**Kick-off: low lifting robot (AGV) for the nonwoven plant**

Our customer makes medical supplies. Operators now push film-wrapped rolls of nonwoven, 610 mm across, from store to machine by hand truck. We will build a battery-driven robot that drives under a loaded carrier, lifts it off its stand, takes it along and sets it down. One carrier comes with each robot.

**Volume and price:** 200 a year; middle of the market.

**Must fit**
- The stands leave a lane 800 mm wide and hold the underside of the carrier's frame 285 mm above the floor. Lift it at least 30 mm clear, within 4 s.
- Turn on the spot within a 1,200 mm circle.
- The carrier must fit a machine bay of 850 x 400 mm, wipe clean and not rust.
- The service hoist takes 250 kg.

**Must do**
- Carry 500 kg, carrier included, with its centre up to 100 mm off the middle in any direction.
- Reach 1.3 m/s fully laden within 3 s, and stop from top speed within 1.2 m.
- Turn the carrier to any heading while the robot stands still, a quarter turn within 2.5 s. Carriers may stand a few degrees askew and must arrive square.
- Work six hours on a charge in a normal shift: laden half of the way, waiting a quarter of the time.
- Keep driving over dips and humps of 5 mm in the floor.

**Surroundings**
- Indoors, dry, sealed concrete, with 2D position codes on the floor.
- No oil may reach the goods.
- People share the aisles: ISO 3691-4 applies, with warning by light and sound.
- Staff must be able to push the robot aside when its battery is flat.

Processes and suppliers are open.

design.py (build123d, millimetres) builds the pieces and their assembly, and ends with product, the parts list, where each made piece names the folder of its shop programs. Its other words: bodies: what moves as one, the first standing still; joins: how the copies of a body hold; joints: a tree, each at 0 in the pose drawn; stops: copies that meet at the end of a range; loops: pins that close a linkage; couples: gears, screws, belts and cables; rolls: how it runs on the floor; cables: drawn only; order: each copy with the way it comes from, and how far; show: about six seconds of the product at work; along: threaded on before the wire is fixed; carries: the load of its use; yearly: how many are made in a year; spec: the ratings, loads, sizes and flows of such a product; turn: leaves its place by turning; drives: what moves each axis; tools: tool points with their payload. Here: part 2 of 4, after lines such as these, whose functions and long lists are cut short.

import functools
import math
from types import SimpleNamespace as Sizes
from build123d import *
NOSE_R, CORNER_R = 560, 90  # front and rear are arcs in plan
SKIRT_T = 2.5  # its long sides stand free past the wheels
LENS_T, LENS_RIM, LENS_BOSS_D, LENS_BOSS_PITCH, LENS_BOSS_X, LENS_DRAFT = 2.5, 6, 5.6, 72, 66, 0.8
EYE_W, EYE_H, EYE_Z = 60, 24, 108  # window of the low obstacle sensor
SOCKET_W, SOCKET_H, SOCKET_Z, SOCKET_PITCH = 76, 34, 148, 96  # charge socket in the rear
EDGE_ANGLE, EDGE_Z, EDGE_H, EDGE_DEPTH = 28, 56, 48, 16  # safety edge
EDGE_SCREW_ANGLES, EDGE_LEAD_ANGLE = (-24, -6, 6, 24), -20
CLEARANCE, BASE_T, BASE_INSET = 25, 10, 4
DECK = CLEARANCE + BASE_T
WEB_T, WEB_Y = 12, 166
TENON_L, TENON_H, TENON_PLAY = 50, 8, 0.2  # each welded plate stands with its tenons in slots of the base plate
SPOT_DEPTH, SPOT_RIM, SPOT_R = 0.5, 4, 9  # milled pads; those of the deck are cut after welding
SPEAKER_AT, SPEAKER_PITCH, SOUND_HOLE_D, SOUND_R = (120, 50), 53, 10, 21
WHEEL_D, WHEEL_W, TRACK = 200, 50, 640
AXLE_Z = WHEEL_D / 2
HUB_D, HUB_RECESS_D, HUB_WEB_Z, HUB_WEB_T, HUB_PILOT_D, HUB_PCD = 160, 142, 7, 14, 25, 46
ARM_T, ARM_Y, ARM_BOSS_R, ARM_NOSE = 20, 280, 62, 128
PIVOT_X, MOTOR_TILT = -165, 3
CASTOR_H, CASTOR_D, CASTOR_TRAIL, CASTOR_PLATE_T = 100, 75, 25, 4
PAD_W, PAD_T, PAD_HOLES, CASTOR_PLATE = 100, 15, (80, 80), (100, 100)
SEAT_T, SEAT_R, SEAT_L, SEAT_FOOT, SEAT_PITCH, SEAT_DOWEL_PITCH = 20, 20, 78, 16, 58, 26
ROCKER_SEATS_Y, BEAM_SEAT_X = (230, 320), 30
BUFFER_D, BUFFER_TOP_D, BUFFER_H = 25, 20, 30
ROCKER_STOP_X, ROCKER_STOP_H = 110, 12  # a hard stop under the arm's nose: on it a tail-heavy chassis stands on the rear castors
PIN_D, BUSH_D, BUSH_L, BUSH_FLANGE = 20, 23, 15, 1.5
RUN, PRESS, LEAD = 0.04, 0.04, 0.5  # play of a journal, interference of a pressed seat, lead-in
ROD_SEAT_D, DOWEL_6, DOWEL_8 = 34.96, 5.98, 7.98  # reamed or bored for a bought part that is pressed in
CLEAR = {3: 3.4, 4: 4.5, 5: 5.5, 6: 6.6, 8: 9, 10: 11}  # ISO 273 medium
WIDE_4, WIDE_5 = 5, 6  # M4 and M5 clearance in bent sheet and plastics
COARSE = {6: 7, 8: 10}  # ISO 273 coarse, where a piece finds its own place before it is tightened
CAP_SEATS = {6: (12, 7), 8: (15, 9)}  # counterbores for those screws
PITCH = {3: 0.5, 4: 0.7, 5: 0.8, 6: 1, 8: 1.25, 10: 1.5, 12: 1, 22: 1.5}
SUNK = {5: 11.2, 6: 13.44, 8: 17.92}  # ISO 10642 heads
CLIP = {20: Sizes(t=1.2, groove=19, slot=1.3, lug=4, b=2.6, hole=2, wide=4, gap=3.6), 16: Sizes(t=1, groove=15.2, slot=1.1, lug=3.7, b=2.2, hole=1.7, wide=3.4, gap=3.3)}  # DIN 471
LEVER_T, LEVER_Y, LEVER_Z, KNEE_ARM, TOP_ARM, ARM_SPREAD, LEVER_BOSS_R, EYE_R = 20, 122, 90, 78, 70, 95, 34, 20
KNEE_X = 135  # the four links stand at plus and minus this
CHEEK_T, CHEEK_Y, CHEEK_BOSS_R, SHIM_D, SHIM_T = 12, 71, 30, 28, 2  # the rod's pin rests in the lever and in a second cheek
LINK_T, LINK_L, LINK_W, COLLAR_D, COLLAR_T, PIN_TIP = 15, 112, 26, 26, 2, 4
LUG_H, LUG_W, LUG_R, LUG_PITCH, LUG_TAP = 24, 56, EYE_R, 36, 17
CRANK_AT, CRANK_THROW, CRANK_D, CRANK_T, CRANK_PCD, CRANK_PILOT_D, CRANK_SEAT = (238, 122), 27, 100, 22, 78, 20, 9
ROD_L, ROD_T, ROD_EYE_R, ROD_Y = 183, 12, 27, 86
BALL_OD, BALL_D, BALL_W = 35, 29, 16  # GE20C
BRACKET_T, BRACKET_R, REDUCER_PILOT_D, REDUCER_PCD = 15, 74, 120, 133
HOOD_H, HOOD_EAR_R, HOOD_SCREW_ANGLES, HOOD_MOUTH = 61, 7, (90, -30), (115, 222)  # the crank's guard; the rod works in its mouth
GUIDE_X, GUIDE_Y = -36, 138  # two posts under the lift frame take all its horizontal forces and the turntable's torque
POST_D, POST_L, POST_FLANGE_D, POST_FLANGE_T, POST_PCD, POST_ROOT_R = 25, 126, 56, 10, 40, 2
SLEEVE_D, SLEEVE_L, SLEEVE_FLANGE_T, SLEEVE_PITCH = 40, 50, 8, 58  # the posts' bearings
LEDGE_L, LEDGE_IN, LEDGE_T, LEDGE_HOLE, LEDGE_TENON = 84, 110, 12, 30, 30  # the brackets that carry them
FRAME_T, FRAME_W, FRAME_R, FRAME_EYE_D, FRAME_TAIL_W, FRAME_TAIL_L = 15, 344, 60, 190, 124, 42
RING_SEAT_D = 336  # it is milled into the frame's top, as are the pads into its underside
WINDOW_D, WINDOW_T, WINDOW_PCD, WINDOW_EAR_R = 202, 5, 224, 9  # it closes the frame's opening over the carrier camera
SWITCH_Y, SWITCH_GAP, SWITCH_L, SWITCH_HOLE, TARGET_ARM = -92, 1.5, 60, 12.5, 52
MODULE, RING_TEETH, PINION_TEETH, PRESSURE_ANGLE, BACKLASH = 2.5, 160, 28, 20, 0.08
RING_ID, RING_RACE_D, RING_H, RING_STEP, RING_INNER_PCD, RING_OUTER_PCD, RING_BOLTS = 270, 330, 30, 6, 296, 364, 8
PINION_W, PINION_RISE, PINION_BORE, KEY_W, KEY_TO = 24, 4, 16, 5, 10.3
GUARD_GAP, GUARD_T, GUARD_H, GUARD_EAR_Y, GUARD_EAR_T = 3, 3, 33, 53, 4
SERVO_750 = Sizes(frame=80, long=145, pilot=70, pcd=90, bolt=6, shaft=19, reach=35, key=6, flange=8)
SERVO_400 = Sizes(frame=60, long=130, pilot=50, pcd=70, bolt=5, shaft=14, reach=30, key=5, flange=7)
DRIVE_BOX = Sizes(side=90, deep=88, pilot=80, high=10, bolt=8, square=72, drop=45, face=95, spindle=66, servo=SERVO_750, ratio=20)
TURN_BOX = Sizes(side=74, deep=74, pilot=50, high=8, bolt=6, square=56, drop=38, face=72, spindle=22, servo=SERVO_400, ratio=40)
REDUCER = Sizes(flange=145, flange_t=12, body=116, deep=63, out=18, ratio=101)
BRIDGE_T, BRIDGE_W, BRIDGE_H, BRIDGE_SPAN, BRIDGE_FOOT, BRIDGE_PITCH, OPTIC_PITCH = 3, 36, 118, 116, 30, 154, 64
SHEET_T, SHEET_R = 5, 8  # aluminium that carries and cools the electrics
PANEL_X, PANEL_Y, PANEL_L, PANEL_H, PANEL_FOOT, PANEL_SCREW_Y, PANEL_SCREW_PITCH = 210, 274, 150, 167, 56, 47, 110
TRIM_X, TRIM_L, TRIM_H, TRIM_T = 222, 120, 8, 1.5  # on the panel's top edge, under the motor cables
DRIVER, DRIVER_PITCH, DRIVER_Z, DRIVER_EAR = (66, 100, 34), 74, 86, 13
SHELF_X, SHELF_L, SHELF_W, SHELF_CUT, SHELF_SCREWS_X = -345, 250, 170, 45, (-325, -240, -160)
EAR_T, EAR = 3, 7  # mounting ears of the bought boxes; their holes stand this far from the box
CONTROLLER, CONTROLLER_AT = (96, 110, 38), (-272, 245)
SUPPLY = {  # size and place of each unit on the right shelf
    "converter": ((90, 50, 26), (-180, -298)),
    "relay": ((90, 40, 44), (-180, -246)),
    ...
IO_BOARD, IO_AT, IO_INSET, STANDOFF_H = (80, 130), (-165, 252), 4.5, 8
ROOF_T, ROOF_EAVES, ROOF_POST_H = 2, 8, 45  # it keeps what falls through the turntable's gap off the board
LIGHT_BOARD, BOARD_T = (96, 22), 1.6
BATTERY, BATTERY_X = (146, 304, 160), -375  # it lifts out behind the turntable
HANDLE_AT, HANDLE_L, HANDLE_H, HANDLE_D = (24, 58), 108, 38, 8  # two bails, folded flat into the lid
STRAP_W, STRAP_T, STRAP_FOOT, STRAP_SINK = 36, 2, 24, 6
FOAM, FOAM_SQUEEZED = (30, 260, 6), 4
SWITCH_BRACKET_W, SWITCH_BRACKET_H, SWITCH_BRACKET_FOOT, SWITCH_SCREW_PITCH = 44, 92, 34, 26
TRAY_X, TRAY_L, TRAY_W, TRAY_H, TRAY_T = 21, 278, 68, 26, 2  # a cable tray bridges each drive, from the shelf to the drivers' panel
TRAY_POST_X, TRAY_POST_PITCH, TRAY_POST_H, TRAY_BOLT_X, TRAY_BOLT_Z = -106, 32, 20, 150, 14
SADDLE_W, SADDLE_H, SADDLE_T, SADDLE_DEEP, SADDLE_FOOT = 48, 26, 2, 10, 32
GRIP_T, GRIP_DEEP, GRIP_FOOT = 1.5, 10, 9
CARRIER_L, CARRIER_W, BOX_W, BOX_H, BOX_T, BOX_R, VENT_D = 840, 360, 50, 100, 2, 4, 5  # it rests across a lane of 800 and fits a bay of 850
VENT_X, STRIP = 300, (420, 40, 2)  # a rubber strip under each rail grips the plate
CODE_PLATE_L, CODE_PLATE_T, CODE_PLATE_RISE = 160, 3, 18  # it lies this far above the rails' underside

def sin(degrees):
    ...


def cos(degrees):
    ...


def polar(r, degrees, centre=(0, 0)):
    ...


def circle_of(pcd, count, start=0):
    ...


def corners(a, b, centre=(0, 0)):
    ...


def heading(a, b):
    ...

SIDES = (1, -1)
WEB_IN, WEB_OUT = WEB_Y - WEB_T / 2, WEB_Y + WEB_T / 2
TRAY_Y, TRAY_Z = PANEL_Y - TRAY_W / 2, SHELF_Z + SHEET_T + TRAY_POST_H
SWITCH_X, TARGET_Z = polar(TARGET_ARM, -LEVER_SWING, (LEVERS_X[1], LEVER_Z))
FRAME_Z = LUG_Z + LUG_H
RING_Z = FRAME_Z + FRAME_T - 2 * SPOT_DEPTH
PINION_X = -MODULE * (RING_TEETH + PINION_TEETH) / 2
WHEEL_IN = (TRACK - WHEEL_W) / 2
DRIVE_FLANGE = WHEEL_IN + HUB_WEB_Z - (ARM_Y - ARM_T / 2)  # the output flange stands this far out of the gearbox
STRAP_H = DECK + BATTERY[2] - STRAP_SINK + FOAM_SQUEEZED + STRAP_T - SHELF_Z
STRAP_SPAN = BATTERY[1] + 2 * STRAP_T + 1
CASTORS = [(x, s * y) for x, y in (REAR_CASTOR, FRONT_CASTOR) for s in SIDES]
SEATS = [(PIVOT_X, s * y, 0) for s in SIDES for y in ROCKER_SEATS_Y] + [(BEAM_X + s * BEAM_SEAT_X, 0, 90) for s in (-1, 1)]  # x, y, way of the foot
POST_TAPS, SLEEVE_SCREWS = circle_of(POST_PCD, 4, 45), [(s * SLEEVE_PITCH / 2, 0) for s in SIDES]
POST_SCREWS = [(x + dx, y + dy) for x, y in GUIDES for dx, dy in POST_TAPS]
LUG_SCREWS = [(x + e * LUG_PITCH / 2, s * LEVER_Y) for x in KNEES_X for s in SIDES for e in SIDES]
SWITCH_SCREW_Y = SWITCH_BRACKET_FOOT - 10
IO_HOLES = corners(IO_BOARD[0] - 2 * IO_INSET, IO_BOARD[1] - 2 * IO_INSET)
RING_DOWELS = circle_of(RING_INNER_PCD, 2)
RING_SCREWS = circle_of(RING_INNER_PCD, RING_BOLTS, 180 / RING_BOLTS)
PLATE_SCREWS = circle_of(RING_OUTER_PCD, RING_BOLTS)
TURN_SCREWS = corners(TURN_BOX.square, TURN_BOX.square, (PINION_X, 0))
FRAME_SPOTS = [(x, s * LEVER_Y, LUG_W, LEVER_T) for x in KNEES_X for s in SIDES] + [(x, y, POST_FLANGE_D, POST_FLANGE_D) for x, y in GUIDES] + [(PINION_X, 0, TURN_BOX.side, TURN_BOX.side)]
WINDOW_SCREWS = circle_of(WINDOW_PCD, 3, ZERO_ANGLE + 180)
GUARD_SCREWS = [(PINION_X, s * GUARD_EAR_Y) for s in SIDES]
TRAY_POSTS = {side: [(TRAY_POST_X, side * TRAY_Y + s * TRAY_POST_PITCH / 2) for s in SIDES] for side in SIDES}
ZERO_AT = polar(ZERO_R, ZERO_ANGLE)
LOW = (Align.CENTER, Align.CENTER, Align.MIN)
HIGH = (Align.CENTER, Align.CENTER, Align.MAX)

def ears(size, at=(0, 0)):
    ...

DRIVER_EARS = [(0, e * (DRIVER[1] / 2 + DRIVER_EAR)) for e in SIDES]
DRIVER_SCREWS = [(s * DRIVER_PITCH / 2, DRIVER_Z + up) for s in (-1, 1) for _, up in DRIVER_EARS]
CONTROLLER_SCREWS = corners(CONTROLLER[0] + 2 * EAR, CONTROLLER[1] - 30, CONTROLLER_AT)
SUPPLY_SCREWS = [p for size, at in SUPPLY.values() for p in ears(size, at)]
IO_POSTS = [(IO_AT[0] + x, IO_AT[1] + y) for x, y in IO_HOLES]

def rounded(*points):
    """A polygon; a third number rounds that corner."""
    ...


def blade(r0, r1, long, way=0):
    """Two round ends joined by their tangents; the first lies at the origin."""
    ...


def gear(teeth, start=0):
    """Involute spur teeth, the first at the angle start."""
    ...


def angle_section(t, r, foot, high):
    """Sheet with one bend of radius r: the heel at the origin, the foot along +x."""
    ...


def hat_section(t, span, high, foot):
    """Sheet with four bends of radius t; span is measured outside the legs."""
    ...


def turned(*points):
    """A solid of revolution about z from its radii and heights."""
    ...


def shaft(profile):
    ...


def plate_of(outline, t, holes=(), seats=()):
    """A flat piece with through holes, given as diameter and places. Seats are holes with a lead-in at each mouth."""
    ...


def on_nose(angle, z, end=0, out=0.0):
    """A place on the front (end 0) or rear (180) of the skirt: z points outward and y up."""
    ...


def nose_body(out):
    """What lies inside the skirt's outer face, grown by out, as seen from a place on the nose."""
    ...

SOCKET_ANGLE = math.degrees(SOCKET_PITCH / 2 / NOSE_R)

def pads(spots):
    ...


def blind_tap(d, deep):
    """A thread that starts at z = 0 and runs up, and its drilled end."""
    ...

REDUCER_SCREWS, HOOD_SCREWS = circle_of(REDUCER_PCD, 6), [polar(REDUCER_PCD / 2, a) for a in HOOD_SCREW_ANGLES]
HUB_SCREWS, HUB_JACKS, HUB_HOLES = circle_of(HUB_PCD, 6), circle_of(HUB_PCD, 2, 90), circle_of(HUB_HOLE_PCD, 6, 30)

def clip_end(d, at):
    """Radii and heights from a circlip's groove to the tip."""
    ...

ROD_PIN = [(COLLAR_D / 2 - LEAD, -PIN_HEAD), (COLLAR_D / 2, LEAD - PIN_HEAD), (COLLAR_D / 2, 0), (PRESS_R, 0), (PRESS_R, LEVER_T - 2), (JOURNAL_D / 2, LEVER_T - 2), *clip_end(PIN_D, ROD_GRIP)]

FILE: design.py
def make_rod_pin():
    return shaft(ROD_PIN)


def bone(long, eye, bore, t):
    """A link with an eye at each end."""
    with BuildSketch() as outline:
        Rectangle(long, LINK_W, align=(Align.MIN, Align.CENTER))
        with Locations((0, 0), (long, 0)):
            Circle(eye)
        fillet(outline.vertices().filter_by(lambda v: abs(abs(v.Y) - LINK_W / 2) < 0.01), 20)
    return plate_of(outline.sketch, t, seats=[(bore, [(0, 0), (long, 0)])])


def make_lift_link():
    return bone(LINK_L, EYE_R - 1, BUSH_D, LINK_T)


def make_tie_rod():
    return bone(2 * KNEE_X, EYE_R - 1, BUSH_D, LINK_T)


def make_connecting_rod():
    return bone(ROD_L, ROD_EYE_R, ROD_SEAT_D, ROD_T)


def lug_outline(stock=0.0):
    """The bore is at the origin, the face that carries the lift frame at +y."""
    return rounded((-LUG_W / 2, -EYE_R, LUG_R), (LUG_W / 2, -EYE_R, LUG_R), (LUG_W / 2, LUG_H + stock), (-LUG_W / 2, LUG_H + stock))


def make_frame_lug():
    tap = blind_tap(8, LUG_TAP)
    with BuildPart() as lug:
        add(plate_of(lug_outline(), LEVER_T, seats=[(PIN_D, [(0, 0)])]))
        with Locations(*[Location((s * LUG_PITCH / 2, LUG_H, LEVER_T / 2), (90, 0, 0)) for s in SIDES]):
            add(tap, mode=Mode.SUBTRACT)
    return lug.part


def make_guide_bracket():  # it lies on the web's top edge; the post is at the origin, +y is outward
    inner, outer = LEDGE_IN - GUIDE_Y, WEB_OUT - GUIDE_Y
    with BuildSketch() as outline:
        add(rounded((-LEDGE_L / 2, inner, 14), (LEDGE_L / 2, inner, 14), (LEDGE_L / 2, outer), (-LEDGE_L / 2, outer)))
        with Locations((0, outer)):
            Rectangle(LEDGE_TENON + 2 * TENON_PLAY, WEB_T + TENON_PLAY, align=(Align.CENTER, Align.MAX), mode=Mode.SUBTRACT)
    return plate_of(outline.sketch, LEDGE_T, [(LEDGE_HOLE, [(0, 0)]), (8, SLEEVE_SCREWS)])


POST_R, POST_TIP = (POST_D - RUN) / 2, 3


def make_guide_post():  # the flange's top is z = 0
    r = POST_FLANGE_D / 2
    with BuildPart() as post:
        add(shaft([(POST_R - 1, -POST_L), (POST_R, POST_TIP - POST_L), (POST_R, -POST_FLANGE_T, POST_ROOT_R), (r, -POST_FLANGE_T), (r, -LEAD), (r - LEAD, 0)]))
        with Locations(*POST_TAPS):
            Hole(3)  # M6
    return post.part


CRANK_SCREWS, CRANK_SINK_D = circle_of(CRANK_PCD, 6, 30), 15


def make_crank():
    r = CRANK_D / 2
    with BuildPart() as crank:
        add(turned((CRANK_PILOT_D / 2 + LEAD, 0), (r - LEAD, 0), (r, LEAD), (r, CRANK_T - LEAD), (r - LEAD, CRANK_T), (CRANK_PILOT_D / 2, CRANK_T), (CRANK_PILOT_D / 2, LEAD)))
        with Locations(*[(x, y, CRANK_T) for x, y in CRANK_SCREWS]):
            CounterBoreHole(CLEAR[8] / 2, CRANK_SINK_D / 2, CRANK_SEAT)
        with Locations((CRANK_THROW, 0, CRANK_T)):
            CounterBoreHole(5, PIN_D / 2, CRANK_SEAT)  # the crank pin's seat, and M10
    return crank.part


CRANK_PIN_HEAD, CRANK_PIN_L = 4, BALL_W + CRANK_SEAT - 1
CRANK_PIN_SHAPE = [(PIN_D / 2 - 0.01 - LEAD, -CRANK_PIN_L), (PIN_D / 2 - 0.01, LEAD - CRANK_PIN_L), (PIN_D / 2 - 0.01, 0), (12, 0), (12, CRANK_PIN_HEAD - LEAD), (12 - LEAD, CRANK_PIN_HEAD)]


def make_crank_pin():  # a sleeve: it takes the shear, and its screw clamps the bearing's inner ring
    return turned((CLEAR[10] / 2, -CRANK_PIN_L), *CRANK_PIN_SHAPE, (CLEAR[10] / 2, CRANK_PIN_HEAD))


def make_crank_guard():  # a hood over the crank and the rod's eye, which a hand could reach under the raised plate; its rim is z = 0
    inner = CRANK_THROW + ROD_EYE_R + GUARD_GAP
    with BuildPart() as guard:
        with BuildSketch():
            for angle in HOOD_SCREW_ANGLES:
                add(blade(2 * HOOD_EAR_R, HOOD_EAR_R, REDUCER_PCD / 2, angle))
            with Locations(*HOOD_SCREWS):
                Circle(WIDE_5 / 2, mode=Mode.SUBTRACT)
        extrude(amount=-GUARD_EAR_T)
        Cylinder(inner + GUARD_T, HOOD_H, align=HIGH)
        chamfer(guard.faces().sort_by(Axis.Z)[0].edges(), 1.5)
        with BuildSketch():
            Circle(inner)
            Polygon((0, 0), *[polar(3 * inner, a) for a in HOOD_MOUTH], align=None)
        extrude(amount=GUARD_T - HOOD_H, mode=Mode.SUBTRACT)
    return guard.part


def frame_outline():
    with BuildSketch() as outline:
        RectangleRounded(FRAME_W, FRAME_W, FRAME_R)
        RectangleRounded(FRAME_TAIL_L - PINION_X, FRAME_TAIL_W, 12, align=(Align.MAX, Align.CENTER))  # it carries the turning drive
        fillet(outline.vertices().filter_by(lambda v: abs(v.X + FRAME_W / 2) < 0.01 and abs(v.Y) < FRAME_TAIL_W / 2 + 1), 40)
        Circle(FRAME_EYE_D / 2, mode=Mode.SUBTRACT)
    return outline.sketch


def make_lift_frame():  # nothing is welded to it, so the slewing bearing's seat stays true
    with BuildPart() as frame:
        add(plate_of(frame_outline(), FRAME_T, [(8, RING_SCREWS), (SWITCH_HOLE, [ZERO_AT]), (4, WINDOW_SCREWS + GUARD_SCREWS), (DOWEL_8, RING_DOWELS), (TURN_BOX.pilot, [(PINION_X, 0)])]))
        extrude(pads(FRAME_SPOTS), amount=SPOT_DEPTH, dir=(0, 0, 1), mode=Mode.SUBTRACT)
        with Locations((0, 0, FRAME_T)):
            Cylinder(RING_SEAT_D / 2, SPOT_DEPTH, align=HIGH, mode=Mode.SUBTRACT)
        with Locations((PINION_X, 0, SPOT_DEPTH)):  # lead-in for the gearbox's pilot
            Cone(TURN_BOX.pilot / 2 + LEAD, TURN_BOX.pilot / 2, LEAD, align=LOW, mode=Mode.SUBTRACT)
        with Locations(*[(x, y, FRAME_T) for x, y in TURN_SCREWS]):
            CounterSinkHole(CLEAR[6] / 2, SUNK[6] / 2, counter_sink_angle=90)
        for d, places in ((8, LUG_SCREWS), (6, POST_SCREWS)):
            with Locations(*[(x, y, FRAME_T) for x, y in places]):
                CounterBoreHole(COARSE[d] / 2, CAP_SEATS[d][0] / 2, CAP_SEATS[d][1])
    return frame.part


def make_camera_window():
    with BuildSketch() as outline:
        Circle(WINDOW_D / 2)
        for at in WINDOW_SCREWS:
            add(blade(2 * WINDOW_EAR_R, WINDOW_EAR_R, WINDOW_PCD / 2, heading((0, 0), at)))
        fillet(outline.vertices().filter_by(lambda v: abs(math.hypot(v.X, v.Y) - WINDOW_D / 2) < 0.01 and min(math.dist((v.X, v.Y), at) for at in WINDOW_SCREWS) < 3 * WINDOW_EAR_R), 5)
    return plate_of(outline.sketch, WINDOW_T, [(WIDE_4, WINDOW_SCREWS)])


def make_pinion_guard():  # a wall round the pinion; its two wings follow the ring's teeth and close the nips
    pinion, ring = (MODULE * (teeth / 2 + 1) + GUARD_GAP for teeth in (PINION_TEETH, RING_TEETH))
    with BuildSketch() as room:
        Circle(ring)
        with Locations((PINION_X, 0)):
            Circle(pinion)
    with BuildPart() as guard:
        with BuildSketch():
            Circle(ring + GUARD_T)
            Rectangle(2 * ring, FRAME_TAIL_W, align=(Align.MAX, Align.CENTER), mode=Mode.INTERSECT)
            with Locations((PINION_X, 0)):
                Circle(pinion + GUARD_T)
            add(room.sketch, mode=Mode.SUBTRACT)
        extrude(amount=GUARD_H)
        with BuildSketch():
            with Locations((PINION_X, 0)):
                SlotCenterToCenter(2 * GUARD_EAR_Y, 16, rotation=90)
            add(room.sketch, mode=Mode.SUBTRACT)
            with Locations(*GUARD_SCREWS):
                Circle(WIDE_4 / 2, mode=Mode.SUBTRACT)
        extrude(amount=GUARD_EAR_T)
    return guard.part


def make_pinion():
    with BuildPart() as pinion:
        extrude(gear(PINION_TEETH), amount=PINION_W, dir=(0, 0, 1))
        Hole(PINION_BORE / 2)
        chamfer(pinion.edges().filter_by(GeomType.CIRCLE).filter_by(lambda e: abs(e.radius - PINION_BORE / 2) < 0.001), LEAD)
        Box(KEY_TO, KEY_W, PINION_W, align=(Align.MIN, Align.CENTER, Align.MIN), mode=Mode.SUBTRACT)  # DIN 6885 keyway
    return pinion.part


# ---------------------------------------------------------------- carriers of the electrics


def folded(section, wide, holes):
    """Bent sheet with its section in x and z; holes are a diameter, an axis and places."""
    with BuildPart() as part:
        with BuildSketch(Plane.XZ):
            add(section)
        extrude(amount=wide / 2, both=True)
        for d, axis, places in holes:
            with Locations(*places):
                Cylinder(d / 2, 3 * SHEET_T, rotation=(0, 90 * (axis == "x"), 0), mode=Mode.SUBTRACT)
    return part.part


def make_bridge():  # one carries the two cameras, one the scanner
    feet, top = corners(BRIDGE_PITCH, BRIDGE_W / 2), [(s * OPTIC_PITCH / 2, 0, BRIDGE_H) for s in SIDES]
    return folded(hat_section(BRIDGE_T, BRIDGE_SPAN, BRIDGE_H, BRIDGE_FOOT), BRIDGE_W, [(WIDE_5, "z", feet), (CLEAR[4], "z", top)])


def make_battery_strap():
    return folded(hat_section(STRAP_T, STRAP_SPAN, STRAP_H, STRAP_FOOT), STRAP_W, [(WIDE_5, "z", [(s * WEB_Y, 0) for s in SIDES])])


PANEL_BOLTS = [(s * (PANEL_X - TRAY_BOLT_X), TRAY_Z + TRAY_BOLT_Z - DECK) for s in SIDES]  # for the cable tray


def make_driver_panel():
    feet, taps = [(PANEL_SCREW_Y, s * PANEL_SCREW_PITCH / 2) for s in SIDES], [(0, y, z) for y, z in DRIVER_SCREWS]
    return folded(angle_section(SHEET_T, SHEET_R, PANEL_FOOT, PANEL_H), PANEL_L, [(WIDE_5, "z", feet), (4, "x", taps), (WIDE_5, "x", [(0, y, z) for y, z in PANEL_BOLTS])])


def make_cable_tray():  # it runs along y; each wall has a hole, so that it fits either side
    a, t = TRAY_W / 2, TRAY_T
    half = [(a, 0, 2 * t), (a, TRAY_H), (a - t, TRAY_H), (a - t, t, t)]
    floor, walls = [(s * TRAY_POST_PITCH / 2, TRAY_POST_X - TRAY_X) for s in SIDES], [(s * a, TRAY_BOLT_X - TRAY_X, TRAY_BOLT_Z) for s in SIDES]
    return folded(rounded(*half, *[(-p[0], *p[1:]) for p in reversed(half)]), TRAY_L, [(WIDE_4, "z", floor), (WIDE_4, "x", walls)])


SWITCHES_Z = (TARGET_Z, 2 * LEVER_Z - TARGET_Z)  # where the lever's target stands at each end of the stroke


def make_switch_bracket():
    feet, switches = [(SWITCH_SCREW_Y, s * SWITCH_SCREW_PITCH / 2) for s in SIDES], [(0, 0, z - DECK) for z in SWITCHES_Z]
    return folded(angle_section(STRAP_T, STRAP_T, SWITCH_BRACKET_FOOT, SWITCH_BRACKET_H), SWITCH_BRACKET_W, [(CLEAR[5], "z", feet), (SWITCH_HOLE, "x", switches)])


def shelf(side, taps):
    edge, out = side * WEB_IN, side * (WEB_IN + SHELF_W)
    outline = rounded((SHELF_X, edge, 3), (SHELF_X + SHELF_L, edge, 3), (SHELF_X + SHELF_L, out, 8), (SHELF_X + SHELF_CUT, out, 8), (SHELF_X, out - side * SHELF_CUT, 8))
    return plate_of(outline, SHEET_T, [(CLEAR[5], [(x, side * WEB_Y) for x in SHELF_SCREWS_X]), *taps.items()])


CONTROL_TAPS, POWER_TAPS = {4: CONTROLLER_SCREWS + TRAY_POSTS[1], 3: IO_POSTS}, {4: SUPPLY_SCREWS + TRAY_POSTS[-1]}


def make_control_shelf():
    return shelf(1, CONTROL_TAPS)


def make_power_shelf():
    return shelf(-1, POWER_TAPS)


def make_board_roof():
    with BuildSketch() as outline:
        RectangleRounded(*[v + 2 * ROOF_EAVES for v in IO_BOARD], ROOF_EAVES)
    return plate_of(outline.sketch, ROOF_T, [(CLEAR[3], IO_HOLES)])


def board(size, holes):
    with BuildSketch() as outline:
        Rectangle(*size)
    return plate_of(outline.sketch, BOARD_T, [(3.2, holes)])


LIGHT_HOLES = [(s * LENS_BOSS_PITCH / 2, 0) for s in SIDES]


def make_light_board():
    return board(LIGHT_BOARD, LIGHT_HOLES)


def make_io_board():
    return board(IO_BOARD, IO_HOLES)


# ---------------------------------------------------------------- carrier

RAIL_L, CROSS_L = CARRIER_L - 2 * BOX_T, CARRIER_W - 2 * BOX_W


def box_tube(long):
    with BuildPart() as tube:
        with BuildSketch(Plane.YZ):
            RectangleRounded(BOX_W, BOX_H, BOX_R)
            RectangleRounded(BOX_W - 2 * BOX_T, BOX_H - 2 * BOX_T, BOX_R - BOX_T, mode=Mode.SUBTRACT)
        extrude(amount=long / 2, both=True)
    return tube.part


def make_carrier_rail():
    with BuildPart() as rail:
        add(box_tube(RAIL_L))
        with Locations((VENT_X, 0, -BOX_H / 2)):
            Cylinder(VENT_D / 2, 3 * BOX_T, mode=Mode.SUBTRACT)  # vent
    return rail.part


def make_carrier_cross():
    with BuildPart() as cross:
        add(box_tube(CROSS_L))
        with Locations((0, 0, -BOX_H / 2)):
            Cylinder(VENT_D / 2, 3 * BOX_T, mode=Mode.SUBTRACT)  # vent
    return cross.part


def make_carrier_cap():
    with BuildSketch() as outline:
        RectangleRounded(BOX_W, BOX_H, BOX_R)
    return plate_of(outline.sketch, BOX_T)


def make_carrier_code_plate():  # between the rails; the carrier camera reads the codes on its underside
    with BuildSketch() as outline:
        Rectangle(CODE_PLATE_L, CROSS_L)
    return plate_of(outline.sketch, CODE_PLATE_T)


def make_carrier_strip():  # the face that sticks to the rail is z = 0
    with BuildPart() as strip:
        Box(*STRIP, align=HIGH)
    return strip.part


# ---------------------------------------------------------------- bought drives


def thread(d, start, end, male=False):
    return {"male": male, "d": d, "pitch": PITCH[d], "from": list(start), "to": list(end)}


def servo_plugs(m):
    """Heights of the power plug and of the encoder plug under the flange."""
    return 52 - m.long, 20 - m.long


SERVO_PLUG_H = 13


def servo_case(m):
    """Stator, brake and encoder. The flange is at z = 0, the shaft points up, the plugs stand on +x."""
    with BuildPart() as case:
        with BuildSketch():
            RectangleRounded(m.frame, m.frame, 4)
        extrude(amount=-m.flange)
        with BuildSketch() as stator:
            Rectangle(m.frame, m.frame)
            chamfer(stator.vertices(), 0.32 * m.frame)  # room for the screws and their driver
        extrude(amount=36 - m.long)
        Cylinder(m.frame / 2 - 4, m.long, align=HIGH)
        chamfer(case.edges().group_by(Axis.Z)[0], 4)
        Cylinder(m.pilot / 2 - 0.02, 3, align=LOW)
        with Locations(*[(m.frame / 2 - 8, 0, z) for z in servo_plugs(m)]):
            Box(SERVO_PLUG_H + 8, 18, 18, align=(Align.MIN, Align.CENTER, Align.CENTER))
        with Locations(*circle_of(m.pcd, 4, 45)):
            Cylinder(CLEAR[m.bolt] / 2, m.flange, align=HIGH, mode=Mode.SUBTRACT)
        add(servo_core(m, 0.1), mode=Mode.SUBTRACT)
    return case.part


def servo_core(m, gap=0.0):
    """Shaft, magnet drum and brake disc."""
    r, drum, disc = m.shaft / 2 + gap, 0.28 * m.frame + 3 * gap, 0.36 * m.frame + 3 * gap
    top, low = gap - m.flange - 8, 62 - m.long - gap
    return shaft([(r, 12 - m.long - gap), (r, 42 - m.long - gap), (disc, 42 - m.long - gap), (disc, 46 - m.long + gap), (r, 46 - m.long + gap), (r, low), (drum, low), (drum, top), (r, top), (r, m.reach - LEAD), (r - LEAD, m.reach)])


def servo_rotor(m):
    with BuildPart() as rotor:
        add(servo_core(m))
        with Locations((0, 0, 8)):
            Box(m.shaft / 2 + 2, m.key, m.reach - 11, align=(Align.MIN, Align.CENTER, Align.MIN))  # DIN 6885 key
    return rotor.part


def make_servo_750():
    return servo_case(SERVO_750)


def make_servo_750_rotor():
    return servo_rotor(SERVO_750)


def make_servo_400():
    return servo_case(SERVO_400)


def make_servo_400_rotor():
    return servo_rotor(SERVO_400)


def input_core(m, long, gap=0.0):
    """A gearbox's input sleeve and pinion, drawn as the motor is: the motor's flange at z = 0."""
    sleeve, neck = m.shaft / 2 + 5.5 + gap, m.shaft / 2 + gap
    return shaft([(sleeve, 4 - 40 * gap), (sleeve, 20 - gap), (sleeve + 3, 20 - gap), (sleeve + 3, 28 + gap), (sleeve, 28 + gap), (sleeve, m.reach + 5 + gap), (neck, m.reach + 5 + gap), (neck, long + 12 * gap)])


def input_sleeve(m, long):
    with BuildPart() as sleeve:
        add(input_core(m, long))
        Cylinder(m.shaft / 2 + 0.01, m.reach + 1, align=LOW, mode=Mode.SUBTRACT)
        Box(m.shaft / 2 + 2.3, m.key + 0.04, m.reach + 1, align=(Align.MIN, Align.CENTER, Align.MIN), mode=Mode.SUBTRACT)
    return sleeve.part


MOTOR_TAP = 14  # depth of the motor's screws in the gearbox


def motor_flange(m):
    """The square that takes a motor, drawn as the motor is; and what is hollow in it."""
    with BuildPart() as square:
        with BuildSketch():
            RectangleRounded(m.frame, m.frame, 4)
        extrude(amount=MOTOR_TAP + 2)
    with BuildPart() as hollow:
        Cylinder(m.pilot / 2, 3.5, align=LOW)
        with Locations(*circle_of(m.pcd, 4, 45)):
            Cylinder(m.bolt / 2, MOTOR_TAP, align=LOW)
    return square.part, hollow.part


def motor_seat(g):
    return Location(Plane((g.face, 0, -g.drop), x_dir=(0, 1, 0), z_dir=(-1, 0, 0)))


def motor_taps(m, seat):
    return [thread(m.bolt, (seat * Pos(x, y, 0)).position, (seat * Pos(x, y, MOTOR_TAP)).position) for x, y in circle_of(m.pcd, 4, 45)]


CORE_R, BOX_TAP, TOOTH_GAP = 10, 18, 0.4


def output_core(g, gap=0.0):
    """Spindle and crown wheel of a right-angle gearbox."""
    wheel, face = g.side / 2 - 12 + gap, g.servo.shaft / 2 + TOOTH_GAP - g.drop - gap
    return shaft([(CORE_R + gap, 8 - g.deep - gap), (CORE_R + gap, face), (wheel, face), (wheel, face + 7 + 2 * gap), (g.spindle / 2 - 3 + gap, face + 7 + 2 * gap), (g.spindle / 2 - 3 + gap, -8 - gap), (g.spindle / 2 + gap, -8 - gap), (g.spindle / 2 + gap, g.high + 1)])


def gearbox_case(g):
    """The mounting face is z = 0, the output points up, the motor lies along +x."""
    square, hollow = motor_flange(g.servo)
    with BuildPart() as case:
        with BuildSketch():
            RectangleRounded(g.side, g.side, 8)
        extrude(amount=-g.deep)
        chamfer(case.edges().group_by(Axis.Z)[0], 5)
        Cylinder(g.pilot / 2 - 0.02, g.high, align=LOW)
        chamfer(case.edges().group_by(Axis.Z)[-1], 1)
        with Locations(motor_seat(g)):
            Cylinder(0.44 * g.servo.frame, g.face - 20, align=LOW)
            add(square)
            add(hollow, mode=Mode.SUBTRACT)
            add(input_core(g.servo, g.face - CORE_R - TOOTH_GAP, 0.1), mode=Mode.SUBTRACT)
        add(output_core(g, 0.1), mode=Mode.SUBTRACT)
        with Locations(*corners(g.square, g.square)):
            Cylinder(g.bolt / 2, BOX_TAP, align=HIGH, mode=Mode.SUBTRACT)
    return case.part


def gearbox_taps(g):
    return [thread(g.bolt, (x, y, 0), (x, y, -BOX_TAP)) for x, y in corners(g.square, g.square)] + motor_taps(g.servo, motor_seat(g))


def make_drive_gearbox():
    return gearbox_case(DRIVE_BOX)


def make_drive_input():
    return input_sleeve(SERVO_750, DRIVE_BOX.face - CORE_R - TOOTH_GAP)


FLANGE_TAP = 15


def make_drive_output():
    with BuildPart() as output:
        add(output_core(DRIVE_BOX))
        Cylinder(DRIVE_BOX.spindle / 2, DRIVE_FLANGE, align=LOW)
        Cylinder(HUB_PILOT_D / 2 - 0.02, DRIVE_FLANGE + 8, align=LOW)
        chamfer(output.edges().group_by(Axis.Z)[-1], 1)
        with Locations(*[(x, y, DRIVE_FLANGE) for x, y in HUB_SCREWS]):
            Cylinder(4, FLANGE_TAP, align=HIGH, mode=Mode.SUBTRACT)
    return output.part


def make_turn_gearbox():
    return gearbox_case(TURN_BOX)


def make_turn_input():
    return input_sleeve(SERVO_400, TURN_BOX.face - CORE_R - TOOTH_GAP)


PINION_SEAT = RING_Z - FRAME_Z + PINION_RISE


def make_turn_output():
    with BuildPart() as output:
        add(output_core(TURN_BOX))
        add(shaft([(TURN_BOX.spindle / 2, 0), (TURN_BOX.spindle / 2, PINION_SEAT), ((PINION_BORE - RUN) / 2, PINION_SEAT), *clip_end(PINION_BORE, PINION_SEAT + PINION_W + 0.1)]))
        with Locations((0, 0, PINION_SEAT + 2)):
            Box(KEY_TO - 0.3, KEY_W - 0.04, PINION_W - 4, align=(Align.MIN, Align.CENTER, Align.MIN))  # DIN 6885 key
    return output.part


REDUCER_SEAT, REDUCER_INPUT_L = Location((0, 0, -REDUCER.deep)), REDUCER.deep - 5


def reducer_core(gap=0.0):
    r = CRANK_D / 2 + gap
    return shaft([(r + 4, -14 - gap), (r + 4, -4 + gap), (r, -4 + gap), (r, REDUCER.out)])


def make_lift_reducer():
    square, hollow = motor_flange(SERVO_750)
    with BuildPart() as case:
        add(shaft([(REDUCER.body / 2 - 4, MOTOR_TAP + 2 - REDUCER.deep), (REDUCER.body / 2, MOTOR_TAP + 6 - REDUCER.deep), (REDUCER.body / 2, -REDUCER.flange_t), (REDUCER.flange / 2, -REDUCER.flange_t), (REDUCER.flange / 2, 0), (REDUCER_PILOT_D / 2 - 0.02, 0), (REDUCER_PILOT_D / 2 - 0.02, BRACKET_T - 1), (REDUCER_PILOT_D / 2 - 1, BRACKET_T)]))
        with Locations(REDUCER_SEAT):
            add(square)
            add(hollow, mode=Mode.SUBTRACT)
            add(input_core(SERVO_750, REDUCER_INPUT_L, 0.1), mode=Mode.SUBTRACT)
        add(reducer_core(0.1), mode=Mode.SUBTRACT)
        with Locations(*REDUCER_SCREWS):
            Cylinder(CLEAR[6] / 2, REDUCER.flange_t, align=HIGH, mode=Mode.SUBTRACT)
    return case.part


def make_lift_input():
    return input_sleeve(SERVO_750, REDUCER_INPUT_L)


def make_lift_output():
    with BuildPart() as output:
        add(reducer_core())
        Cylinder(SERVO_750.shaft / 2 + 0.1, 20, align=HIGH, mode=Mode.SUBTRACT)  # the input's end runs in here
        Cylinder(CRANK_PILOT_D / 2 - 0.02, REDUCER.out + 6, align=LOW)
        chamfer(output.edges().group_by(Axis.Z)[-1], 1)
        with Locations(*[(x, y, REDUCER.out) for x, y in CRANK_SCREWS]):
            Cylinder(4, FLANGE_TAP, align=HIGH, mode=Mode.SUBTRACT)
    return output.part


RACE_Z, RACE_BALL_D, RING_SINK, RING_TAP = RING_STEP + (RING_H - RING_STEP) / 2, 12, 9, 18
RING_DOWEL_D, RING_DOWEL_SLOT, RING_DOWEL_DEPTH = 8.06, 2, 12


def make_ring_inner():
    with BuildPart() as ring:
        add(turned((RING_ID / 2, 0), (RING_RACE_D / 2 - 0.5, 0), (RING_RACE_D / 2 - 0.5, RING_H), (RING_ID / 2, RING_H)))
        with Locations((0, 0, RACE_Z)):
            Torus(RING_RACE_D / 2, RACE_BALL_D / 2)  # the row of balls
        with Locations(*[(x, y, RING_H) for x, y in RING_SCREWS]):
            CounterBoreHole(CLEAR[8] / 2, 7, RING_SINK)
        with BuildSketch():  # the dowel at the pinion's side fixes the gears' centre distance; the far one only clocks the ring
            with Locations(RING_DOWELS[1]):
                Circle(RING_DOWEL_D / 2)
            with Locations(RING_DOWELS[0]):
                SlotCenterToCenter(RING_DOWEL_SLOT, RING_DOWEL_D)
        extrude(amount=RING_DOWEL_DEPTH, mode=Mode.SUBTRACT)
    return ring.part


def make_ring_outer():
    with BuildPart() as ring:
        extrude(Pos(0, 0, RING_STEP) * gear(RING_TEETH, 180 / RING_TEETH), amount=RING_H - RING_STEP, dir=(0, 0, 1))
        with Locations((0, 0, RING_H)):
            Cylinder(RING_OUTER_PCD / 2 + 12, RING_STEP, align=LOW)
        Hole(RING_RACE_D / 2 + 0.5)
        with Locations((0, 0, RACE_Z)):
            Torus(RING_RACE_D / 2, RACE_BALL_D / 2 + 0.05, mode=Mode.SUBTRACT)
        with Locations(*[(x, y, RING_H + RING_STEP) for x, y in PLATE_SCREWS]):
            Cylinder(4, RING_TAP, align=HIGH, mode=Mode.SUBTRACT)
    return ring.part


def make_tyre():
    return turned((HUB_D / 2, 0), (WHEEL_D / 2, 0, 5), (WHEEL_D / 2, WHEEL_W, 5), (HUB_D / 2, WHEEL_W))


def castor_race(gap=0.0):
    return shaft([(27 + gap, -14 - gap), (27 + gap, -10 + gap), (23 + gap, -10 + gap), (23 + gap, -CASTOR_PLATE_T)])


def make_castor_plate():  # the top is z = 0
    with BuildPart() as top:
        with BuildSketch():
            RectangleRounded(*CASTOR_PLATE, 8)
            with Locations(*corners(*PAD_HOLES)):
                Circle(CLEAR[8] / 2, mode=Mode.SUBTRACT)
        extrude(amount=-CASTOR_PLATE_T)
        add(castor_race())
    return top.part


CASTOR_AXLE = (-CASTOR_TRAIL, CASTOR_D / 2 - CASTOR_H)


def make_castor_fork():
    with BuildPart() as fork:
        with BuildSketch(Plane.XZ):
            add(rounded((26, -18), (-30, -18), (CASTOR_AXLE[0] - 13, CASTOR_AXLE[1] - 14, 12), (CASTOR_AXLE[0] + 10, CASTOR_AXLE[1] - 14, 10)))
        extrude(amount=7, both=True)
        add(shaft([(29, -20), (32, -17), (32, -5)]))
        add(castor_race(0.1), mode=Mode.SUBTRACT)
        with Locations((CASTOR_AXLE[0], 0, CASTOR_AXLE[1])):
            Cylinder(6.05, 20, rotation=(90, 0, 0), mode=Mode.SUBTRACT)
    return fork.part


def make_castor_wheels():  # twin wheels about z
    half = [(6, 7.2), (12, 7.2), (12, 8), (CASTOR_D / 2, 8, 4), (CASTOR_D / 2, 30, 4), (27, 30), (25, 27), (10, 27), (10, 30)]
    return shaft([(p[0], -p[1], *p[2:]) for p in reversed(half)] + half)


def make_guide_bearing():  # it stands on its oval flange
    with BuildPart() as bearing:
        with BuildSketch():
            for way in (0, 180):
                add(blade(SLEEVE_D / 2 + 1, 9, SLEEVE_PITCH / 2, way))
            with Locations(*SLEEVE_SCREWS):
                Circle(CLEAR[8] / 2, mode=Mode.SUBTRACT)
        extrude(amount=SLEEVE_FLANGE_T)
        Cylinder(SLEEVE_D / 2, SLEEVE_L, align=LOW)
        with Locations((0, 0, SLEEVE_L)):
            CounterSinkHole(POST_D / 2, POST_D / 2 + 1, counter_sink_angle=90)
    return bearing.part


def make_ball_inner():
    with BuildPart() as inner:
        Sphere(BALL_D / 2)
        Cylinder(BALL_D, BALL_W, mode=Mode.INTERSECT)
        Hole(PIN_D / 2)
    return inner.part


def make_ball_outer():
    with BuildPart() as outer:
        Cylinder(BALL_OD / 2, ROD_T)
        Sphere(BALL_D / 2 + 0.03, mode=Mode.SUBTRACT)
    return outer.part


# ---------------------------------------------------------------- bought electrics

PLUG_H = 8


def eared_box(size, screws, plugs, fins=0):
    """A unit that stands on z = 0 with a flange for its screws; plugs are its sockets, each a centre and a size."""
    with BuildPart() as unit:
        with BuildSketch():
            RectangleRounded(max(size[0], 2 * (max(x for x, y in screws) + 5)), max(size[1], 2 * (max(y for x, y in screws) + 5)), 3)
            with Locations(*screws):
                Circle(CLEAR[4] / 2, mode=Mode.SUBTRACT)
        extrude(amount=EAR_T)
        with BuildSketch():
            RectangleRounded(*size[:2], 3)
        extrude(amount=size[2])
        if fins:
            with Locations((0, 0, size[2])):
                with GridLocations(0, (size[1] - 8) / fins, 1, fins):
                    Box(size[0] - 14, (size[1] - 8) / fins / 2, 6, mode=Mode.SUBTRACT)
        for centre, block in plugs:
            with Locations(centre):
                Box(*block)
    return unit.part


DRIVER_PLUGS = {"supply": (-22, 12), "bus": (-22, 26), "motor": (0, 12), "encoder": (0, 26), "24 V": (22, 12), "release": (22, 26)}  # across and out from the panel, on the upper end


def make_driver():
    plugs = [((x, DRIVER[1] / 2, z), (16, 2 * PLUG_H, 12)) for x, z in DRIVER_PLUGS.values()]
    return eared_box(DRIVER, DRIVER_EARS, plugs, fins=9)


def make_controller():
    plugs = [((0, -CONTROLLER[1] / 2, 22), (CONTROLLER[0] - 12, 2 * PLUG_H, 22)), ((0, CONTROLLER[1] / 2, 22), (40, 2 * PLUG_H, 16))]
    return eared_box(CONTROLLER, corners(CONTROLLER[0] + 2 * EAR, CONTROLLER[1] - 30), plugs, fins=10)


def supply_unit(name, fins=0):
    size = SUPPLY[name][0]
    return eared_box(size, ears(size), [((0, s * (size[1] / 2 - 6), size[2]), (size[0] - 10, 9, 6)) for s in SIDES], fins)


def make_converter():
    return supply_unit("converter", 5)


def make_safety_relay():
    return supply_unit("relay")


def make_branch_fuses():
    return supply_unit("branches")


def make_precharge():
    return supply_unit("pre-charge")


def make_contactor():
    return supply_unit("contactor")


def make_fuse():
    return supply_unit("fuse")


BATTERY_PLUGS = {"load": (55, -105), "charge": (55, -40), "data": (55, 134)}
HANDLES = [Rot(0, 0, turn) * Pos(*HANDLE_AT, BATTERY[2] - HANDLE_D / 2) for turn in (0, 180)]


def bail():  # it lies along +x from its hinge, the y axis
    half = (HANDLE_L - HANDLE_D) / 2
    with BuildPart() as handle:
        with BuildLine() as wire:
            FilletPolyline((0, half), (HANDLE_H, half), (HANDLE_H, -half), (0, -half), radius=10)
        with BuildSketch(Plane.YZ):
            with Locations((half, 0)):
                Circle(HANDLE_D / 2 - 0.5)
        sweep(path=wire.line)
        with Locations((0, half), (0, -half)):
            Box(HANDLE_D, HANDLE_D + 4, HANDLE_D)
    return handle.part

def make_battery():
    handle = bail()
    with BuildPart() as pack:
        with BuildSketch():
            RectangleRounded(*BATTERY[:2], 8)
        extrude(amount=BATTERY[2])
        chamfer(pack.edges().group_by(Axis.Z)[-1], 3)
        with Locations((0, 0, BATTERY[2])):
            Box(STRAP_W + 1, 2 * BATTERY[1], STRAP_SINK, align=HIGH, mode=Mode.SUBTRACT)  # the strap lies here
            with Locations(*BATTERY_PLUGS.values()):
                Box(26, 30, 2 * 12)
        with Locations(*[hinge_at * Pos(HANDLE_H / 2, 0) for hinge_at in HANDLES]):
            Box(HANDLE_H + HANDLE_D + 2, HANDLE_L + 2, HANDLE_D, mode=Mode.SUBTRACT)
        with Locations(*HANDLES):
            add(handle)
    return pack.part


def make_strap_pad():  # the face that sticks to the strap is z = 0
    with BuildPart() as pad:
        Box(*FOAM, align=HIGH)
    return pad.part


OPTIC_EARS = [(0, s * OPTIC_PITCH / 2) for s in SIDES]
CAMERA, SCANNER, SCANNER_WINDOW_H = (40, 44, 28), (50, 50, 35), 32


def make_camera():
    with BuildPart() as camera:
        add(eared_box(CAMERA, OPTIC_EARS, [((-CAMERA[0] / 2, 0, 14), (2 * PLUG_H, 12, 12))]))
        Cylinder(9, CAMERA[2] + 10, align=LOW)  # lens
        with Locations((0, 0, CAMERA[2])):
            with PolarLocations(15, 6):
                Cylinder(2.5, 4, align=LOW)  # red lamps
    return camera.part


def make_scanner():
    return eared_box(SCANNER, OPTIC_EARS, [((-SCANNER[0] / 2, 0, 10), (2 * PLUG_H, 12, 12))])


def make_scanner_window():
    return shaft([(23.5, 0), (20, SCANNER_WINDOW_H)])


def make_scanner_cap():
    return shaft([(20, 0), (20, 2), (18, 3)])


EYE_DEEP = 16


def make_low_sensor():
    with BuildPart() as flange:
        with BuildSketch(Plane.XY.offset(-EYE_DEEP)):
            RectangleRounded(EYE_W + 16, EYE_H + 14, 6)
        extrude(amount=20)
        add(nose_body(-SKIRT_T - 0.1), mode=Mode.INTERSECT)
    with BuildPart() as sensor:
        with BuildSketch(Plane.XY.offset(-10)):
            RectangleRounded(EYE_W, EYE_H, 4)
        extrude(amount=20)
        add(nose_body(1), mode=Mode.INTERSECT)
        add(flange.part)
    return sensor.part


SOCKET_FLANGE, SOCKET_DEEP = 15, 34  # its face is flush, behind the safety edge's whole travel
SOCKET_TAPS = [on_nose(0, 0).inverse() * on_nose(s * SOCKET_ANGLE, 0) for s in SIDES]


def make_charge_socket():
    with BuildPart() as flange:
        with BuildSketch(Plane.XY.offset(-SOCKET_FLANGE)):
            RectangleRounded(SOCKET_PITCH + 18, SOCKET_H + 6, 6)
        extrude(amount=SOCKET_FLANGE)
        add(nose_body(-SKIRT_T), mode=Mode.INTERSECT)
    with BuildPart() as socket:
        with BuildSketch():
            RectangleRounded(SOCKET_W, SOCKET_H, 4)
        extrude(amount=-SOCKET_DEEP)
        add(flange.part)
        with Locations(*[(s * 17, 0, 0) for s in SIDES]):  # funnels of the two contacts
            Cone(5, 14, 10, align=HIGH, mode=Mode.SUBTRACT)
            Cylinder(5, 28, align=HIGH, mode=Mode.SUBTRACT)
        with Locations(*SOCKET_TAPS):
            Cylinder(2.5, 2 * SOCKET_FLANGE, mode=Mode.SUBTRACT)
    return socket.part


EDGE_TAP, EDGE_BUSH = 11, 4


def make_safety_edge():  # about the centre of the nose's arc; two ribs of EPDM on a bent rail
    h, d = EDGE_H / 2, EDGE_DEPTH
    section = [(0, -h), (d, -h, 7), (d, -5, 4), (d - 3, -2), (d - 3, 2), (d, 5, 4), (d, h - 6, 6), (4, h, 2), (0, h)]
    with BuildPart() as edge:
        with BuildSketch(Plane.XZ.rotated((0, 0, -EDGE_ANGLE))):
            add(rounded(*[(NOSE_R + p[0], *p[1:]) for p in section]))
        revolve(axis=Axis.Z, revolution_arc=2 * EDGE_ANGLE)
        with Locations(*[Rot(0, 0, a) * Location((NOSE_R - 1, 0, 0), (0, 90, 0)) for a in EDGE_SCREW_ANGLES]):
            Cylinder(2.5, EDGE_TAP + 1, align=LOW, mode=Mode.SUBTRACT)
        with Locations(Rot(0, 0, EDGE_LEAD_ANGLE) * Location((NOSE_R, 0, 0), (0, 90, 0))):
            Cylinder(3.5, 2 * EDGE_BUSH)  # it takes the lead through the skirt
    return edge.part


BUTTON_D, BUTTON_COLLAR, BUTTON_NECK = 22, 29.5, 13


def button_body(collar):
    return shaft([(BUTTON_D / 2, -BUTTON_NECK), (BUTTON_D / 2, 0), (BUTTON_COLLAR / 2, 0), (BUTTON_COLLAR / 2, collar, 1.2)])


STOP_COLLAR_H, START_COLLAR_H, CONTACTS_DEEP = 6, 5, 47


def make_stop_body():
    return button_body(STOP_COLLAR_H)


def make_stop_head():
    return shaft([(8, 0), (8, 9), (15, 9, 1.5), (15, 22, 9)])


def make_start_body():
    return button_body(START_COLLAR_H)


def make_start_cap():
    return shaft([(11, 0), (11, 4, 1.5)])


def make_key_barrel():
    with BuildPart() as barrel:
        add(shaft([(10, 0), (10, 6, 1)]))
        with Locations((0, 0, 6)):
            Box(1.8, 8, 5, align=HIGH, mode=Mode.SUBTRACT)
    return barrel.part


def make_socket_cap():
    return shaft([(13, 0), (13, 5, 2)])


def make_button_nut():
    with BuildPart() as nut:
        Cylinder(14.5, 6, align=HIGH)
        with PolarLocations(14.5, 12):
            Hole(1.4)
        Hole(BUTTON_D / 2)
    return nut.part


def make_button_contacts():  # it clips on the body's end
    with BuildPart() as contacts:
        with Locations((0, 0, 3 - BUTTON_NECK)):
            Box(BUTTON_COLLAR, BUTTON_COLLAR, 9, align=HIGH)
            fillet(contacts.edges().filter_by(Axis.Z), 2)
            Cylinder(BUTTON_D / 2 + 0.05, 3, align=HIGH, mode=Mode.SUBTRACT)
        with Locations((0, 0, -CONTACTS_DEEP)):
            with GridLocations(0, 10, 1, 2):
                Box(38, 9.7, CONTACTS_DEEP - BUTTON_NECK - 6, align=LOW)
    return contacts.part


def make_switch():  # its sensing face is z = 0
    return shaft([(4, -SWITCH_L), (4, 6 - SWITCH_L), (6, 6 - SWITCH_L), (6, -LEAD), (6 - LEAD, 0)])


SPEAKER_H = 33


def make_speaker():  # the cone faces down
    with BuildPart() as speaker:
        with BuildSketch():
            RectangleRounded(SPEAKER_PITCH + 13, SPEAKER_PITCH + 13, 7)
            with Locations(*corners(SPEAKER_PITCH, SPEAKER_PITCH)):
                Circle(CLEAR[4] / 2, mode=Mode.SUBTRACT)
        extrude(amount=EAR_T)
        add(shaft([(30, 0), (30, EAR_T), (21, 19), (22.5, 19), (22.5, SPEAKER_H, 1)]))
        Cone(28, 9, 14, align=LOW, mode=Mode.SUBTRACT)
    return speaker.part


# ---------------------------------------------------------------- standard parts


def socket_in(head, top, af, deep):
    with BuildPart() as screw:
        add(head)
        with BuildSketch(Plane.XY.offset(top)):
            RegularPolygon(af / 2, 6, major_radius=False)
        extrude(amount=-deep, mode=Mode.SUBTRACT)
    return screw.part


CAP_HEADS = {3: (5.5, 2.5), 4: (7, 3), 5: (8.5, 4), 6: (10, 5), 8: (13, 6), 10: (16, 8)}  # across, key


@functools.cache
def cap_screw(d, long):
    head, key = CAP_HEADS[d]
    return socket_in(shaft([(d / 2 - 0.4, -long), (d / 2, 0.4 - long), (d / 2, 0), (head / 2, 0), (head / 2, 0.9 * d), (head / 2 - 0.1 * d, d)]), d, key, 0.55 * d)


@functools.cache
def sunk_screw(d, long):
    return socket_in(shaft([(d / 2 - 0.4, -long), (d / 2, 0.4 - long), (d / 2, (d - SUNK[d]) / 2), (SUNK[d] / 2, 0)]), 0, CAP_HEADS[d][1] - 1, 0.44 * d)


def make_button_screw():
    return socket_in(shaft([(2.1, -12), (2.5, -11.6), (2.5, 0), (4.75, 0), (4.75, 0.4), (4.2, 1.3), (3.2, 2.2), (1.9, 2.75)]), 2.75, 3, 2)


def make_tapping_screw():
    return socket_in(shaft([(0.3, -9.5), (1.45, -7.2), (1.45, 0), (2.75, 0), (2.75, 1.3), (1.8, 2.4)]), 2.4, 2, 1.3)


def hexagon(af, high, bore):
    with BuildPart() as nut:
        with BuildSketch():
            RegularPolygon(af / 2, 6, major_radius=False)
            Circle(bore / 2, mode=Mode.SUBTRACT)
        extrude(amount=high)
    return nut.part


def spacer(d, high, deep):
    """A hexagon with a stud below and a thread above."""
    with BuildPart() as post:
        add(hexagon(CAP_HEADS[d][0], high, d))
        Cylinder(d / 2, high - deep, align=LOW)
        Cylinder(d / 2, SHEET_T, align=HIGH)
    return post.part


def make_saddle():  # the cables run along y
    a, t = SADDLE_W / 2, SADDLE_T
    with BuildPart() as saddle:
        with BuildSketch(Plane.XZ):
            add(rounded((-a - t, 0), (-a, 0), (-a, SADDLE_H, 3), (a, SADDLE_H, 3), (a, 0), (SADDLE_FOOT + 6, 0), (SADDLE_FOOT + 6, EAR_T), (a + t, EAR_T, 1), (a + t, SADDLE_H + t, 3 + t), (-a - t, SADDLE_H + t, 3 + t)))
        extrude(amount=SADDLE_DEEP / 2, both=True)
        with Locations((SADDLE_FOOT, 0)):
            Hole(CLEAR[4] / 2)
    return saddle.part


def p_clip(d):
    """It grips a cable of that diameter, which runs along y."""
    with BuildPart() as clip:
        with BuildSketch(Plane.XZ):
            Rectangle(GRIP_FOOT + 5, 2 * GRIP_T, align=Align.MIN)
            with Locations((0, d / 2 + GRIP_T)):
                Circle(d / 2 + GRIP_T - 0.1)
                Circle(d / 2, mode=Mode.SUBTRACT)
        extrude(amount=GRIP_DEEP / 2, both=True)
        with Locations((GRIP_FOOT, 0)):
            Hole(CLEAR[4] / 2)
    return clip.part


def make_edge_trim():  # it runs along y; the edge that it covers is z = 0
    a, t = SHEET_T / 2, TRIM_T
    half = [(a, 0), (a, -TRIM_H), (a + t, -TRIM_H), (a + t, t, 2)]
    return folded(rounded(*half, *[(-p[0], *p[1:]) for p in reversed(half)]), TRIM_L, [])


EYE_BOLT = Sizes(d=8, long=13, collar=20, rise=6, outer=36, wire=8)  # DIN 580


def make_eye_bolt():
    e = EYE_BOLT
    with BuildPart() as bolt:
        add(shaft([(e.d / 2 - 0.75, -e.long), (e.d / 2, 0.75 - e.long), (e.d / 2, 0), (e.collar / 2, 0), (e.collar / 2, 2.7), (2.2, e.rise)]))
        with Locations(Location((0, 0, e.outer / 2), (90, 0, 0))):
            Torus((e.outer - e.wire) / 2, e.wire / 2)
    return bolt.part


def make_shim():
    return turned((PIN_D / 2, 0), (SHIM_D / 2, 0), (SHIM_D / 2, SHIM_T), (PIN_D / 2, SHIM_T))


def make_insert():
    return turned((2.5, -8), (3, -8), (3, 0), (2.5, 0))


def dowel(d, long):
    return shaft([(0.4 * d, 0), (d / 2, 0.1 * d), (d / 2, long - 0.1 * d), (0.4 * d, long)])


def bush(bore, outside, long):
    return turned((bore / 2, 0), (outside / 2 - 0.3, 0), (outside / 2, 0.8), (outside / 2, long - 0.8), (outside / 2 - 0.3, long), (bore / 2, long))


def make_flanged_bush():
    return turned((PIN_D / 2, -BUSH_L), (BUSH_D / 2 - 0.2, -BUSH_L), (BUSH_D / 2, 0.6 - BUSH_L), (BUSH_D / 2, 0), (15, 0), (15, BUSH_FLANGE), (PIN_D / 2, BUSH_FLANGE, 1.3))


def circlip(d):
    c = CLIP[d]
    inner, across = c.groove / 2, (c.gap + c.wide) / 2
    with BuildPart() as ring:
        with BuildSketch():
            with Locations((0, 0.2 * c.b)):
                Circle(inner + 0.8 * c.b)
            with Locations(*[(s * across, -0.6 * inner) for s in SIDES]):
                Rectangle(c.wide, inner + c.lug, align=(Align.CENTER, Align.MAX))
            Circle(inner + c.lug, mode=Mode.INTERSECT)
            Circle(inner, mode=Mode.SUBTRACT)
            Rectangle(c.gap, inner + 2 * c.lug, align=(Align.CENTER, Align.MAX), mode=Mode.SUBTRACT)
            with Locations(*[(s * across, -math.sqrt((inner + c.lug - c.hole) ** 2 - across**2)) for s in SIDES]):
                Circle(c.hole / 2, mode=Mode.SUBTRACT)
        extrude(amount=c.t)
    return ring.part


def make_buffer_stud():
    return shaft([(2.5, -BASE_T), (3, 0.5 - BASE_T), (3, 0), (BUFFER_D / 2, 0), (BUFFER_D / 2, 2)])


def make_buffer():
    return shaft([(BUFFER_D / 2, 2), (BUFFER_TOP_D / 2, BUFFER_H)])


def make_rocker_stop():
    return shaft([(BUFFER_D / 2, 2), (BUFFER_D / 2, ROCKER_STOP_H)])


# ---------------------------------------------------------------- the load

# Sections of the film: height, radius, centre, and depth of the creases
BAG = [(0, 300, (-4, 0), 0), (55, 316, (-9, 0), 3), (110, 328, (-17, 0), 4), (165, 331, (-20, 0), 5), (215, 318, (-14, 0), 5)]
GATHER = [BAG[-1], (246, 280, (-12, 6), 8), (272, 205, (-8, 20), 10)]
KNOT_AT, KNOT_Z, KNOT_R = (228, 70), 322, 33
NECK = [(200, 125, (150, 45), 16), (245, 100, (180, 55), 22), (275, 56, (212, 65), 14), (300, 27, KNOT_AT, 6)]
CREASES = 11


def make_roll():  # a roll of nonwoven in a film bag that is knotted at one side
    with BuildPart() as roll:
        for sections in (BAG, GATHER, NECK):
            for z, r, centre, crease in sections:
                with BuildSketch(Plane.XY.offset(z)):
                    with BuildLine():
                        Spline(*[polar(r - crease * (k % 2), 180 * k / CREASES, centre) for k in range(2 * CREASES)], periodic=True)
                    make_face()
            loft()
        with Locations((*KNOT_AT, KNOT_Z)):
            Sphere(KNOT_R)
    return roll.part


SLIP_D, SLIP_L, SLIP_AT, SLIP_WAY = 44, 180, (292, -232), 58


def make_lot_slip():  # the rolled-up papers of the lot
    return turned((SLIP_D / 2 - 1.5, 0), (SLIP_D / 2, 0), (SLIP_D / 2, SLIP_L), (SLIP_D / 2 - 1.5, SLIP_L))


# ---------------------------------------------------------------- places

X, Y, Z = (1, 0, 0), (0, 1, 0), (0, 0, 1)
FLIP = Rot(180, 0, 0)


def place(origin, z, x=X):
    return Location(Plane(origin, x_dir=x, z_dir=z))


def upright(x, y, z, t, angle=0):
    """A flat piece that stands lengthwise, with its middle at y."""
    return place((x, y + t / 2, z), (0, -1, 0), (cos(angle), 0, sin(angle)))


def across(x, y, z, t, side=1):
    """A flat piece that stands crosswise, with its middle at x."""
    return place((x - side * t / 2, y, z), (side, 0, 0), (0, side, 0))


def along_y(x, y, z, way, angle=0):
    return place((x, y, z), (0, way, 0), (cos(angle), 0, sin(angle)))


def at_each(frames, points, z=0.0, turn=Location()):
    return [frame * Pos(x, y, z) * turn for frame in frames for x, y in points]


def on_deck(points, rise=0.0):
    return at_each([Pos(0, 0, DECK)], points, rise)


def motor_screws(frames, m):
    return at_each(frames, circle_of(m.pcd, 4, 45), -m.flange, FLIP)


def way_of(frame, axis=Z):
    return tuple(round(v, 4) for v in (frame * Pos(*axis)).position - frame.position)


ARM_IN = ARM_Y - ARM_T / 2
DRIVES = [along_y(0, s * ARM_IN, AXLE_Z, s, MOTOR_TILT) for s in SIDES]
DRIVE_MOTORS = [frame * motor_seat(DRIVE_BOX) * Rot(0, 0, 90 + 90 * s) for frame, s in zip(DRIVES, SIDES)]
WHEELS = [frame * Pos(0, 0, WHEEL_IN - ARM_IN) for frame in DRIVES]
CASTOR_TOPS = [Pos(x, y, CASTOR_H) for x, y in CASTORS]
SEAT_PLACES = [upright(x, y, AXLE_Z, SEAT_T) if a == 0 else across(x, y, AXLE_Z, SEAT_T) for x, y, a in SEATS]
SEAT_BUSHES = [along_y(PIVOT_X, s * (y + w * SEAT_T / 2), AXLE_Z, s * w) for s in SIDES for y, w in zip(ROCKER_SEATS_Y, SIDES)]
